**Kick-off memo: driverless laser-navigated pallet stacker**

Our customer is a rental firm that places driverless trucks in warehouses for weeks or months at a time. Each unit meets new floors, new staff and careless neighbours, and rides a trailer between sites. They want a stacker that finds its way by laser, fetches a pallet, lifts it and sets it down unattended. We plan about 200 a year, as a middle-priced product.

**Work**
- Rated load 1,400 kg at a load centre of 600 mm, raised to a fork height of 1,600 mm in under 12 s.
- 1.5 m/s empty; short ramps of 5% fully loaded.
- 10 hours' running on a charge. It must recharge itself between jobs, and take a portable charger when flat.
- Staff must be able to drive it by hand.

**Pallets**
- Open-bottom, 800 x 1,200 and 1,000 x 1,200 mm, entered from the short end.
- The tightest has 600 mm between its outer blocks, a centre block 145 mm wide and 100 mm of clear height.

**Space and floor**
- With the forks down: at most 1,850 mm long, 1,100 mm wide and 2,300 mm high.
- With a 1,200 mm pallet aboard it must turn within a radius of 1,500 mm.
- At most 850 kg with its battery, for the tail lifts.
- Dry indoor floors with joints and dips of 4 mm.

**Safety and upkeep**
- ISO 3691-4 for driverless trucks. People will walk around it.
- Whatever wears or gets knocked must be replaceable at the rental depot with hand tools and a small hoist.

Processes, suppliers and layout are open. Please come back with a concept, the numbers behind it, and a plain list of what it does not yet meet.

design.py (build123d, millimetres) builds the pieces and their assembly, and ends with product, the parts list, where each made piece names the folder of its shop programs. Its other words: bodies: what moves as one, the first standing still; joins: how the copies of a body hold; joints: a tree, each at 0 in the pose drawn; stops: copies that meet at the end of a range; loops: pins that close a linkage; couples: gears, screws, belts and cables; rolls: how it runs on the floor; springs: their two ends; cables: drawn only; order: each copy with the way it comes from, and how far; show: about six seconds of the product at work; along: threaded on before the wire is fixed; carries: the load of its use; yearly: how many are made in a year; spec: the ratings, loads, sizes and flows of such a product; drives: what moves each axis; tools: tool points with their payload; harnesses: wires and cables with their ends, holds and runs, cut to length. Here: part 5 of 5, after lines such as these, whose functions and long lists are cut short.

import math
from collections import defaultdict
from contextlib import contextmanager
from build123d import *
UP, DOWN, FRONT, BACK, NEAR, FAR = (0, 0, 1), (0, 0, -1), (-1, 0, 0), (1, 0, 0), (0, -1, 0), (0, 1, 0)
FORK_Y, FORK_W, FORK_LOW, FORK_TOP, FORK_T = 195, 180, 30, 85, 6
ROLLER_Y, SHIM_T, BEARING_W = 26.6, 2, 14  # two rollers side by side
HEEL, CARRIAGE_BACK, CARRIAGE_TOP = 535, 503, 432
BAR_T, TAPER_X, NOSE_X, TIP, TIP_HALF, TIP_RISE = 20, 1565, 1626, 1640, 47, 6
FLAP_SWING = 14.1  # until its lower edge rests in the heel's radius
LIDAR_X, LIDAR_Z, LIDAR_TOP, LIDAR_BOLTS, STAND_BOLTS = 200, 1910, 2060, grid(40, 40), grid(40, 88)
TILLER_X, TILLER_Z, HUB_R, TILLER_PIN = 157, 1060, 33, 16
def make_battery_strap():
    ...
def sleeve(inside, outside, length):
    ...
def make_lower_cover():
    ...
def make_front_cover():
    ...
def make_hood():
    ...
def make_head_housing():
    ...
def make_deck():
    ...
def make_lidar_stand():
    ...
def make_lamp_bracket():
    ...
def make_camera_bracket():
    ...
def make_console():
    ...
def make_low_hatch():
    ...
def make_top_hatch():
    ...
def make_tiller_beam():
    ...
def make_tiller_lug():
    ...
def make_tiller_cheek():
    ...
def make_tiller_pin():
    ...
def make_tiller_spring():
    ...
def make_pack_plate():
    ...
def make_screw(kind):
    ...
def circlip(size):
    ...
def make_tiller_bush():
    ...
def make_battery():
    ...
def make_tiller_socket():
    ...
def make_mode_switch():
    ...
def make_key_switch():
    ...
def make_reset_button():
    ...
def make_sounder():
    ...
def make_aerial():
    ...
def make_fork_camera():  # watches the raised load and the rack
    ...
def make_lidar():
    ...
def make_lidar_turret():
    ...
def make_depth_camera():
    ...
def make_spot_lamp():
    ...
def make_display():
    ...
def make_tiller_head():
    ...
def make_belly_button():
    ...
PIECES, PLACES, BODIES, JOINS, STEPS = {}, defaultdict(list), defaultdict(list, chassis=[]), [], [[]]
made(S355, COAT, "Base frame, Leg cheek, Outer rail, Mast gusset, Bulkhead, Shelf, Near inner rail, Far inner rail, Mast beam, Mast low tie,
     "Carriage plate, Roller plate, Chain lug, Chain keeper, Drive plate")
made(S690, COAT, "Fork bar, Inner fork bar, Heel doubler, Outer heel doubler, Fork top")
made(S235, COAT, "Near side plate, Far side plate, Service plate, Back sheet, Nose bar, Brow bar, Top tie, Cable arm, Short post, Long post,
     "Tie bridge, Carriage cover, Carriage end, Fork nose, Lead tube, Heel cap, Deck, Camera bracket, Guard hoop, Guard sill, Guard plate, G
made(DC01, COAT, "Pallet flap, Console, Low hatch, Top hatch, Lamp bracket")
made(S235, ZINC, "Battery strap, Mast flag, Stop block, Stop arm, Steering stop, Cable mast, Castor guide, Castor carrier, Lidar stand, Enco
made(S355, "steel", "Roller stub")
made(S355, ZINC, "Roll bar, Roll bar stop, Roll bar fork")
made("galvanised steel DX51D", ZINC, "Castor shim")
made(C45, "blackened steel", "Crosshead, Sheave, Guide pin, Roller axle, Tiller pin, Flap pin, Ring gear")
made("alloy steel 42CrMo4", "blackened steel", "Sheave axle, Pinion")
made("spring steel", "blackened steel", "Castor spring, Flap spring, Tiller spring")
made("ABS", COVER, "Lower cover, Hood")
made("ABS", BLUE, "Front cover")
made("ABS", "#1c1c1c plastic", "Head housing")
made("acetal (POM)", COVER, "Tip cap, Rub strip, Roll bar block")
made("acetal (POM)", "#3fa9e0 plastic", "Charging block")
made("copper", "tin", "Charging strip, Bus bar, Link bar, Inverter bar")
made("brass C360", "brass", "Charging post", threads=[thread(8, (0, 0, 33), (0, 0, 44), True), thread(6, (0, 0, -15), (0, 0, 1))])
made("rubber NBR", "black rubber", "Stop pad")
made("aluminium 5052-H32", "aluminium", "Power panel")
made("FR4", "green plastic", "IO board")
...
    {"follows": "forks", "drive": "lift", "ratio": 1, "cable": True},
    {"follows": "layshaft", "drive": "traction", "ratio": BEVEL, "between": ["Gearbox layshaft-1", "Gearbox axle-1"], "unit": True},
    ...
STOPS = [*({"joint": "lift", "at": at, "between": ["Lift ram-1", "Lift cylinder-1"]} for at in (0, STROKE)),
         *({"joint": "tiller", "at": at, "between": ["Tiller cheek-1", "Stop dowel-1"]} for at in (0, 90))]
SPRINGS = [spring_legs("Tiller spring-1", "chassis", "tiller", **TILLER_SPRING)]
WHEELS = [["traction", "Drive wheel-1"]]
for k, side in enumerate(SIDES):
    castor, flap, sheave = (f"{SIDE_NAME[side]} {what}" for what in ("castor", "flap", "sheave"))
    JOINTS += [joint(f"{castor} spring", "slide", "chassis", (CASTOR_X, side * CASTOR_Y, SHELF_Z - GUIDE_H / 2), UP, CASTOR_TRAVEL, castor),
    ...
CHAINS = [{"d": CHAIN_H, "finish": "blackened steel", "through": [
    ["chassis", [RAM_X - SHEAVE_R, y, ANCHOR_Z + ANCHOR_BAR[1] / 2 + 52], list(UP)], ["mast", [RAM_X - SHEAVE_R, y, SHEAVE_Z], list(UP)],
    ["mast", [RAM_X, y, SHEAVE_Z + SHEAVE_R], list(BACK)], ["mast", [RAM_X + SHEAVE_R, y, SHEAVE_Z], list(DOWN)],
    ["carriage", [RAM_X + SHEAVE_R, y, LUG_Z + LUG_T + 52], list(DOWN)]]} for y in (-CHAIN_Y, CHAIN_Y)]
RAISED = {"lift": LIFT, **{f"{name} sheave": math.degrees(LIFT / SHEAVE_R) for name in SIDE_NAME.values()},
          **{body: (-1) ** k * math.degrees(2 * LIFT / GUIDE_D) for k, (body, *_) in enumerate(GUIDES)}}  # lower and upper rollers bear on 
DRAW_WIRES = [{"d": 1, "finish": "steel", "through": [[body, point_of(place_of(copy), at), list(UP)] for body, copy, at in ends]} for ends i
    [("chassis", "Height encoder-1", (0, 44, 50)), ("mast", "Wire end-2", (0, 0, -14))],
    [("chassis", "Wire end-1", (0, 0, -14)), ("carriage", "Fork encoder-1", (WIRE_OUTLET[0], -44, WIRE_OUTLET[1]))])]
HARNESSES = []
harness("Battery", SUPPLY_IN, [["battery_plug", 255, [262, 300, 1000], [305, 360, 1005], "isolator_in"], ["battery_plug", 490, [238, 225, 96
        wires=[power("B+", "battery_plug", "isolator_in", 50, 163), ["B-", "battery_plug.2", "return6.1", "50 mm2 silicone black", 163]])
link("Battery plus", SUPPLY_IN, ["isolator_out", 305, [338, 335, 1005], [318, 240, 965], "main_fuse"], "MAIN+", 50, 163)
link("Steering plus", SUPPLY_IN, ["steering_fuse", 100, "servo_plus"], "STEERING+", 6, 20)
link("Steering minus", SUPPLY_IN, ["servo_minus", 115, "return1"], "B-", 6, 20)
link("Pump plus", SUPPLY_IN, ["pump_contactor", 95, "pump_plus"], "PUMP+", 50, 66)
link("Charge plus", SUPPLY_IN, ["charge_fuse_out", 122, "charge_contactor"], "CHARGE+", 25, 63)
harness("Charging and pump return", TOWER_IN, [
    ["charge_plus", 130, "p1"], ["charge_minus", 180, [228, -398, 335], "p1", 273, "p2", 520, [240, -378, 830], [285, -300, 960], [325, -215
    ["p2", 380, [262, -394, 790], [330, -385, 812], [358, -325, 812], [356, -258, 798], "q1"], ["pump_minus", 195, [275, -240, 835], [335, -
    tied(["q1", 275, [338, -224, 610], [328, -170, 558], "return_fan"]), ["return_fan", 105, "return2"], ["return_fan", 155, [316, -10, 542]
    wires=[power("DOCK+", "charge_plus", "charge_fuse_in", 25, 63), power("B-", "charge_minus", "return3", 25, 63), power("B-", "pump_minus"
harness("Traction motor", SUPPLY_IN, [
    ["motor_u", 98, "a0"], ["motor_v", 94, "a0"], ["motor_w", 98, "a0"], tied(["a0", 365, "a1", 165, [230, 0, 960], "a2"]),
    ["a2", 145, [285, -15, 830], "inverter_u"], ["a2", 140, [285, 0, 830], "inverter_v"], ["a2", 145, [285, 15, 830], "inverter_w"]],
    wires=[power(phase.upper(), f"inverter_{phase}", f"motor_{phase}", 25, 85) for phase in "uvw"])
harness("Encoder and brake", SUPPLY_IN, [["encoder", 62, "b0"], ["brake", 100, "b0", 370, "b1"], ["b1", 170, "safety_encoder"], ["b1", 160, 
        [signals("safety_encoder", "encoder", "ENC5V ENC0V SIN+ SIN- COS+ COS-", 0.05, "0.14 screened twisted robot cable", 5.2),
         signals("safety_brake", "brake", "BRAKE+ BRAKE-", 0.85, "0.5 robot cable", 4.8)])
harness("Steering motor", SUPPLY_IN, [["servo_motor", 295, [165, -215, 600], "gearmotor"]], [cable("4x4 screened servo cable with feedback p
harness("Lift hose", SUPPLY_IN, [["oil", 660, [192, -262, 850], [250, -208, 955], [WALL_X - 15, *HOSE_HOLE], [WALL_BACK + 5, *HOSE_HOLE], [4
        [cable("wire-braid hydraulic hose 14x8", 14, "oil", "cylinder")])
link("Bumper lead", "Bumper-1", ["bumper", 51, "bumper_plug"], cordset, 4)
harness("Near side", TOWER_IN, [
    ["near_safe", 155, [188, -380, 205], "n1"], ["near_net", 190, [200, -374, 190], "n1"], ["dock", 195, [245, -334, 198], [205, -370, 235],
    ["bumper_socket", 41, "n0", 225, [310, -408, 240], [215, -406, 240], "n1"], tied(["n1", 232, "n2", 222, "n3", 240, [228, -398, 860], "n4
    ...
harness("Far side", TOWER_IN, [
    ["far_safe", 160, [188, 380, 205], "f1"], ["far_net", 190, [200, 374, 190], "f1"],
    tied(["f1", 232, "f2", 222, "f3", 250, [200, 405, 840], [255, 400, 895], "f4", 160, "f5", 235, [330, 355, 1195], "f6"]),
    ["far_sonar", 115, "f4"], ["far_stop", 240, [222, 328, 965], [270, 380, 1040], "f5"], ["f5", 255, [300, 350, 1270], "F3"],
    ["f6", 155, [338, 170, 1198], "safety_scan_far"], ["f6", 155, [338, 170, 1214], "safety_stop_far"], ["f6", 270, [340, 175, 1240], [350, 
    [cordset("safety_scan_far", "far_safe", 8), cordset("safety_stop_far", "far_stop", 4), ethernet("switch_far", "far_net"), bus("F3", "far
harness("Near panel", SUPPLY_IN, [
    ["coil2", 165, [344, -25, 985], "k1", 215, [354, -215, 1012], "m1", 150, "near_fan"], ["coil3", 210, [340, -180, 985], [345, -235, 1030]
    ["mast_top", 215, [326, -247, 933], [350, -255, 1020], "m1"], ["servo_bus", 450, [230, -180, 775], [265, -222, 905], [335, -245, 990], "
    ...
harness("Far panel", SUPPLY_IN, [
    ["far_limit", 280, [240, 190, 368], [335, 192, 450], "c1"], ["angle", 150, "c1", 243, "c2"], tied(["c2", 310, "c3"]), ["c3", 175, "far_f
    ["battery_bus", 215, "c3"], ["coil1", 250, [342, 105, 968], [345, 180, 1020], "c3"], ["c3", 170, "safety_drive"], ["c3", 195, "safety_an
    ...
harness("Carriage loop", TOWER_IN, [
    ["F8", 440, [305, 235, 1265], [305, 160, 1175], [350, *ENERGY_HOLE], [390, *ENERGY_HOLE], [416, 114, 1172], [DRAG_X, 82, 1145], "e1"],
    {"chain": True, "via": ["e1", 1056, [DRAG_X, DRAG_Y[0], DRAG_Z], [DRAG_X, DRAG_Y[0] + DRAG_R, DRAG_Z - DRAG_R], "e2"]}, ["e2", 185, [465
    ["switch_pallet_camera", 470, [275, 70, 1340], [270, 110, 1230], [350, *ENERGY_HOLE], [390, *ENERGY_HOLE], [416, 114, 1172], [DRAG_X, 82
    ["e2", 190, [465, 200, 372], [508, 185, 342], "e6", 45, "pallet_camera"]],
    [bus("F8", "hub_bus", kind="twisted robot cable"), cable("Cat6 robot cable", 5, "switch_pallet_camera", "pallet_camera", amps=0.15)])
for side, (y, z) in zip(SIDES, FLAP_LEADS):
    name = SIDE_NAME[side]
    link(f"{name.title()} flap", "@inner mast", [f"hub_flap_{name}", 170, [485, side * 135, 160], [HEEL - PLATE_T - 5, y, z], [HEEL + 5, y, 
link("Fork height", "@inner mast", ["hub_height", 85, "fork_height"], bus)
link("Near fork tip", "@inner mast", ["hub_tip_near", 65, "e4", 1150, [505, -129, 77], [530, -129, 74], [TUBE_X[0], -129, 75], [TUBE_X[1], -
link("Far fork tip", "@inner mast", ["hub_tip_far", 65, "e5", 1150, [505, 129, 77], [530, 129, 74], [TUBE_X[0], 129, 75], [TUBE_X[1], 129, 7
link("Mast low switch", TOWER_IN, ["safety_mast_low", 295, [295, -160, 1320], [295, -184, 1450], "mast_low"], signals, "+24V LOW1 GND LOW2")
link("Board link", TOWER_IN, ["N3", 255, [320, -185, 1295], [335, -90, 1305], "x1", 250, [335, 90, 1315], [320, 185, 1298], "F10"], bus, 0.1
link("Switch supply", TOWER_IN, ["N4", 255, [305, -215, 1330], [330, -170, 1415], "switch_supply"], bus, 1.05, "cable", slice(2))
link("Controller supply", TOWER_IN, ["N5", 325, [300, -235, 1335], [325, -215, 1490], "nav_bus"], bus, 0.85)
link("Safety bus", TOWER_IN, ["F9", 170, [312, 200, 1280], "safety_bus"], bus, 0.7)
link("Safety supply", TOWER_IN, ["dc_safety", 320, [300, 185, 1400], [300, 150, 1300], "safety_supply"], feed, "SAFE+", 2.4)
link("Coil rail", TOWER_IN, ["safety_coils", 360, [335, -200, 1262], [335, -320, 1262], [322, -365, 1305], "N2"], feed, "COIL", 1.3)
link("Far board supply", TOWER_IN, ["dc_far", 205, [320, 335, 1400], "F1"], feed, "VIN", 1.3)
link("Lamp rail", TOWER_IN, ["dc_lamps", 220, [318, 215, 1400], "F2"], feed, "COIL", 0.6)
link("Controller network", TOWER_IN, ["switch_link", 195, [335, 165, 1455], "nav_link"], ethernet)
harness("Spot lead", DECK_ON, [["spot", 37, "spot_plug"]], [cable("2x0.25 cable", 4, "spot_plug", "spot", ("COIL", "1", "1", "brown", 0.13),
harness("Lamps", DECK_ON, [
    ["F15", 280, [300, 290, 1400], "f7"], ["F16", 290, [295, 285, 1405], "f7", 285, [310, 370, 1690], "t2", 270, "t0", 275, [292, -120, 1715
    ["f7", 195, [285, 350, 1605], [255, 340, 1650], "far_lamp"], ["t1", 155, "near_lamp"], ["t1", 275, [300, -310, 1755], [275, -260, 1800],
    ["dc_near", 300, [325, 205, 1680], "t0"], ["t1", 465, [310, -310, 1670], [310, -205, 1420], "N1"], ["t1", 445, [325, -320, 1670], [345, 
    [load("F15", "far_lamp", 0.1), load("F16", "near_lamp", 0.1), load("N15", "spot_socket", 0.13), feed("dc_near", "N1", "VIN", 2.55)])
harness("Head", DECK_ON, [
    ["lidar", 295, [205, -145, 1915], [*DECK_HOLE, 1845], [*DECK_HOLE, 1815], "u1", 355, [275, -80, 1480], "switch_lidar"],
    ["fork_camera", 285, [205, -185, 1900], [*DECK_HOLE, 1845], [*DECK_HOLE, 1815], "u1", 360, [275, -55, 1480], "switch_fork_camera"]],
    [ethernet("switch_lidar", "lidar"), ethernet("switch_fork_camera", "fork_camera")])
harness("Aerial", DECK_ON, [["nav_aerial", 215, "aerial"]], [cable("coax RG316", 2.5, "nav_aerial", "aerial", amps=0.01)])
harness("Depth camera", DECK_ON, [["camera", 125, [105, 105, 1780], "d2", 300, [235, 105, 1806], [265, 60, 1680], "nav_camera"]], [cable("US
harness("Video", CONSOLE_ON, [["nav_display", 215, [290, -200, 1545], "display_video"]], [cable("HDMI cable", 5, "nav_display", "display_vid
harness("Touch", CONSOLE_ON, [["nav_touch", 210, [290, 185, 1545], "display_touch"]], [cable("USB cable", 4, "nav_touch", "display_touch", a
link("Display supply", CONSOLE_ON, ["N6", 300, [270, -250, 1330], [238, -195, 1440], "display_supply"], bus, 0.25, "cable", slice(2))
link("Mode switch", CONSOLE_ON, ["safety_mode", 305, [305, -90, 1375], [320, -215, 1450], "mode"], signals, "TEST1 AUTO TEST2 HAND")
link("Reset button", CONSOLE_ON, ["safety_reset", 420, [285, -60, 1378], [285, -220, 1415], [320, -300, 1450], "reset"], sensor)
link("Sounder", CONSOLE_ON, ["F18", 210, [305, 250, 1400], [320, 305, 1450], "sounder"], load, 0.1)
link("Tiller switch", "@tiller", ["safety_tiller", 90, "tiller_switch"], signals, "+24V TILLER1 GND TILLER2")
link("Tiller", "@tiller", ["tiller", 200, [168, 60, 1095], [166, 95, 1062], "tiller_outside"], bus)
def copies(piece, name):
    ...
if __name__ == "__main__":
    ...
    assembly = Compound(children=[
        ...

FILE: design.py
        *copies(make_pack_plate(), "Pack plate"),  # Pack plate
        *copies(make_screw("ISO10642 M10x25"), "Sunk screw M10x25"),  # Sunk screw M10x25
        *copies(make_screw("ISO4762 M8x20"), "Cap screw M8x20"),  # Cap screw M8x20
        *copies(make_battery(), "Battery"),  # Battery
        *copies(make_battery_strap(), "Battery strap"),  # Battery strap
        *copies(make_screw("ISO4762 M8x12"), "Cap screw M8x12"),  # Cap screw M8x12
        *copies(make_deck(), "Deck"),  # Deck
        *copies(make_aerial(), "Aerial"),  # Aerial
        *copies(make_lidar_stand(), "Lidar stand"),  # Lidar stand
        *copies(make_lidar(), "Lidar"),  # Lidar
        *copies(make_lidar_turret(), "Lidar turret"),  # Lidar turret
        *copies(make_screw("ISO7380 M4x8"), "Button screw M4x8"),  # Button screw M4x8
        *copies(make_depth_camera(), "Depth camera"),  # Depth camera
        *copies(make_camera_bracket(), "Camera bracket"),  # Camera bracket
        *copies(make_lamp_bracket(), "Lamp bracket"),  # Lamp bracket
        *copies(make_spot_lamp(), "Spot lamp"),  # Spot lamp
        *copies(make_screw("ISO7380 M5x12"), "Button screw M5x12"),  # Button screw M5x12
        *copies(make_head_housing(), "Head housing"),  # Head housing
        *copies(make_fork_camera(), "Fork camera"),  # Fork camera
        *copies(make_console(), "Console"),  # Console
        *copies(make_display(), "Display"),  # Display
        *copies(make_mode_switch(), "Mode switch"),  # Mode switch
        *copies(make_sounder(), "Sounder"),  # Sounder
        *copies(make_reset_button(), "Reset button"),  # Reset button
        *copies(make_key_switch(), "Key switch"),  # Key switch
        *copies(make_tiller_beam(), "Tiller beam"),  # Tiller beam
        *copies(make_tiller_lug(), "Tiller lug"),  # Tiller lug
        *copies(make_tiller_socket(), "Tiller socket"),  # Tiller socket
        *copies(make_tiller_head(), "Tiller head"),  # Tiller head
        *copies(make_belly_button(), "Belly button"),  # Belly button
        *copies(make_tiller_cheek(), "Tiller cheek"),  # Tiller cheek
        *copies(make_tiller_bush(), "Tiller bush"),  # Tiller bush
        *copies(make_screw("ISO7380 M6x20"), "Button screw M6x20"),  # Button screw M6x20
        *copies(sleeve(0, 8.01, 65), "Spring dowel"),  # Spring dowel
        *copies(make_tiller_spring(), "Tiller spring"),  # Tiller spring
        *copies(make_tiller_pin(), "Tiller pin"),  # Tiller pin
        *copies(sleeve(TILLER_PIN + 0.1, 22, SHIM_T), "Tiller shim"),  # Tiller shim
        *copies(circlip(16), "Circlip 16"),  # Circlip 16
        *copies(sleeve(0, 8.01, 90), "Stop dowel"),  # Stop dowel
        *copies(make_low_hatch(), "Low hatch"),  # Low hatch
        *copies(make_top_hatch(), "Top hatch"),  # Top hatch
        *copies(make_lower_cover(), "Lower cover"),  # Lower cover
        *copies(make_front_cover(), "Front cover"),  # Front cover
        *copies(make_hood(), "Hood"),  # Hood
    ])

product = {
    "name": "Laser-navigated slim stacker",
    "yearly": 200,

    "pieces": PIECES, "bodies": dict(BODIES), "joins": JOINS, "joints": JOINTS, "stops": STOPS, "loops": LOOPS, "couples": COUPLES, "springs": SPRINGS,
    "drives": [
        # 4.6 N m x 25 x 0.95, and 2.5 times that for a minute; 125 rpm is 1.5 m/s
        {"joint": "traction", "by": ["Traction motor-1", "Traction rotor-1"], "rated": 110, "peak": 275, "speed": 745, "brake": True},
        # 1.27 N m x 40 x 84/18 x 0.8 at 3000 rpm
        {"joint": "steer", "by": ["Steering gearmotor-1", "Steering shaft-1"], "rated": 190, "peak": 380, "speed": 90},
        # 50 bore at 165 bar, relief at 180; 10 L/min at 2900 rpm is 2.75 kW of oil and 3.25 kW at the shaft; the forks move twice as fast;
        {"joint": "lift", "by": ["Lift cylinder-1", "Lift ram-1"], "rated": 32400, "peak": 35300, "speed": 85, "brake": True},
    ],
    "tools": [{"on": "Fork top-1", "at": [HEEL + 600, 0, FORK_TOP], "payload_kg": 1400}],
    "carries": [{"on": ["Fork top-1", "Fork top-2"], "newtons": 13730}],
    "rolls": {"along": list(BACK), "wheels": WHEELS, "driven_by": "traction"},
    # Battery rail: LiFePO4 24 V 180 Ah, its plug, the isolator in the far side plate, main fuse 200 A; 163 A without end on 50 mm2. The charging
    #   contacts join it through an 80 A fuse and the charge contactor (63 A). A flat battery takes a hand charger at its own socket, behind the cap.
    # Drive rail, behind the main contactor: traction inverter (70 A, 175 A for a minute, fuse 175 A, on copper bars; phases 85 A and 210 A), steering
    #   drive (20 A, 40 A for seconds, fuse 40 A), and the pump (170 A for the 9 s of a lift, 66 A rms at 15% duty, fuse 175 A, pump contactor).
    #   The truck only creeps while it lifts, so the battery gives 195 A then. All return to the return bar.
    # Control rail: fuse 10 A, key switch, DC converter 24 V 200 W, then the near board (2.55 A), the far board (1.3 A), its rail for lamps, sounder
    #   and charge contactor (0.6 A), and the safety controller's outputs (2.4 A).
    # The safety controller reads, each by its own cable: stop buttons, bumper, scanners, mode switch, reset button, tiller switch, mast low switch,
    #   motor encoder and steering encoder. It picks the scanner fields by speed and angle, holds the truck to 0.3 m/s forks first, and passes the speed on to the inverter.
    # A stop: the inverter ramps down (not for stop buttons and bumper); then both drives lose their two torque-off channels, and two relay contacts
    #   each open the brake's coil, the main contactor's coil, and the near board's coil rail (pump contactor, lowering valve, spot lamp; 1.3 A).
    #   It starts again only once the mirror contact has shown the main contactor open, and the drives report themselves precharged.
    # Traction motor: the inverter, by "Traction motor". Steering motor: the servo drive, by "Steering motor".
    # Near board: pump contactor, height encoder, mast top switch and servo drive by "Near panel"; lowering valve, steering limit, sonar and
    #   dock link by "Near side"; spot lamp by "Lamps"; display, network switch and navigation controller by a cable each.
    # Far board: inverter, charge contactor, steering limit, battery and tiller by "Far panel"; the carriage's hub, with fork encoder, flap switches
    #   and tip sensors, by "Carriage loop"; side lamps by "Lamps"; sonar by "Far side"; safety controller and sounder by a cable each.
    # The switch powers lidar and fork camera over Ethernet by "Head", and the pallet camera by "Carriage loop". The depth camera hangs on USB.
    # There is no fan.
    "cables": CHAINS + DRAW_WIRES,
    "harnesses": HARNESSES,
    "order": STEPS[0],
    "show": [{"move": {"traction": 300}, "seconds": 1.2}, {"move": {"near flap": FLAP_SWING, "far flap": FLAP_SWING}, "seconds": 0.3},
             {"move": RAISED, "seconds": 2.4}, {"move": {"traction": 0, "near flap": 0, "far flap": 0}, "seconds": 1.2},
             {"move": {**dict.fromkeys(RAISED, 0), "steer": 90}, "seconds": 2}, {"move": {"steer": 0, "tiller": 60}, "seconds": 1}, {"move": {"tiller": 0}, "seconds": 0.4}],
    "spec": {"size": [TIP, 989, LIDAR_TOP], "grams": 750000, "volts": 24, "run_hours": 10},
}
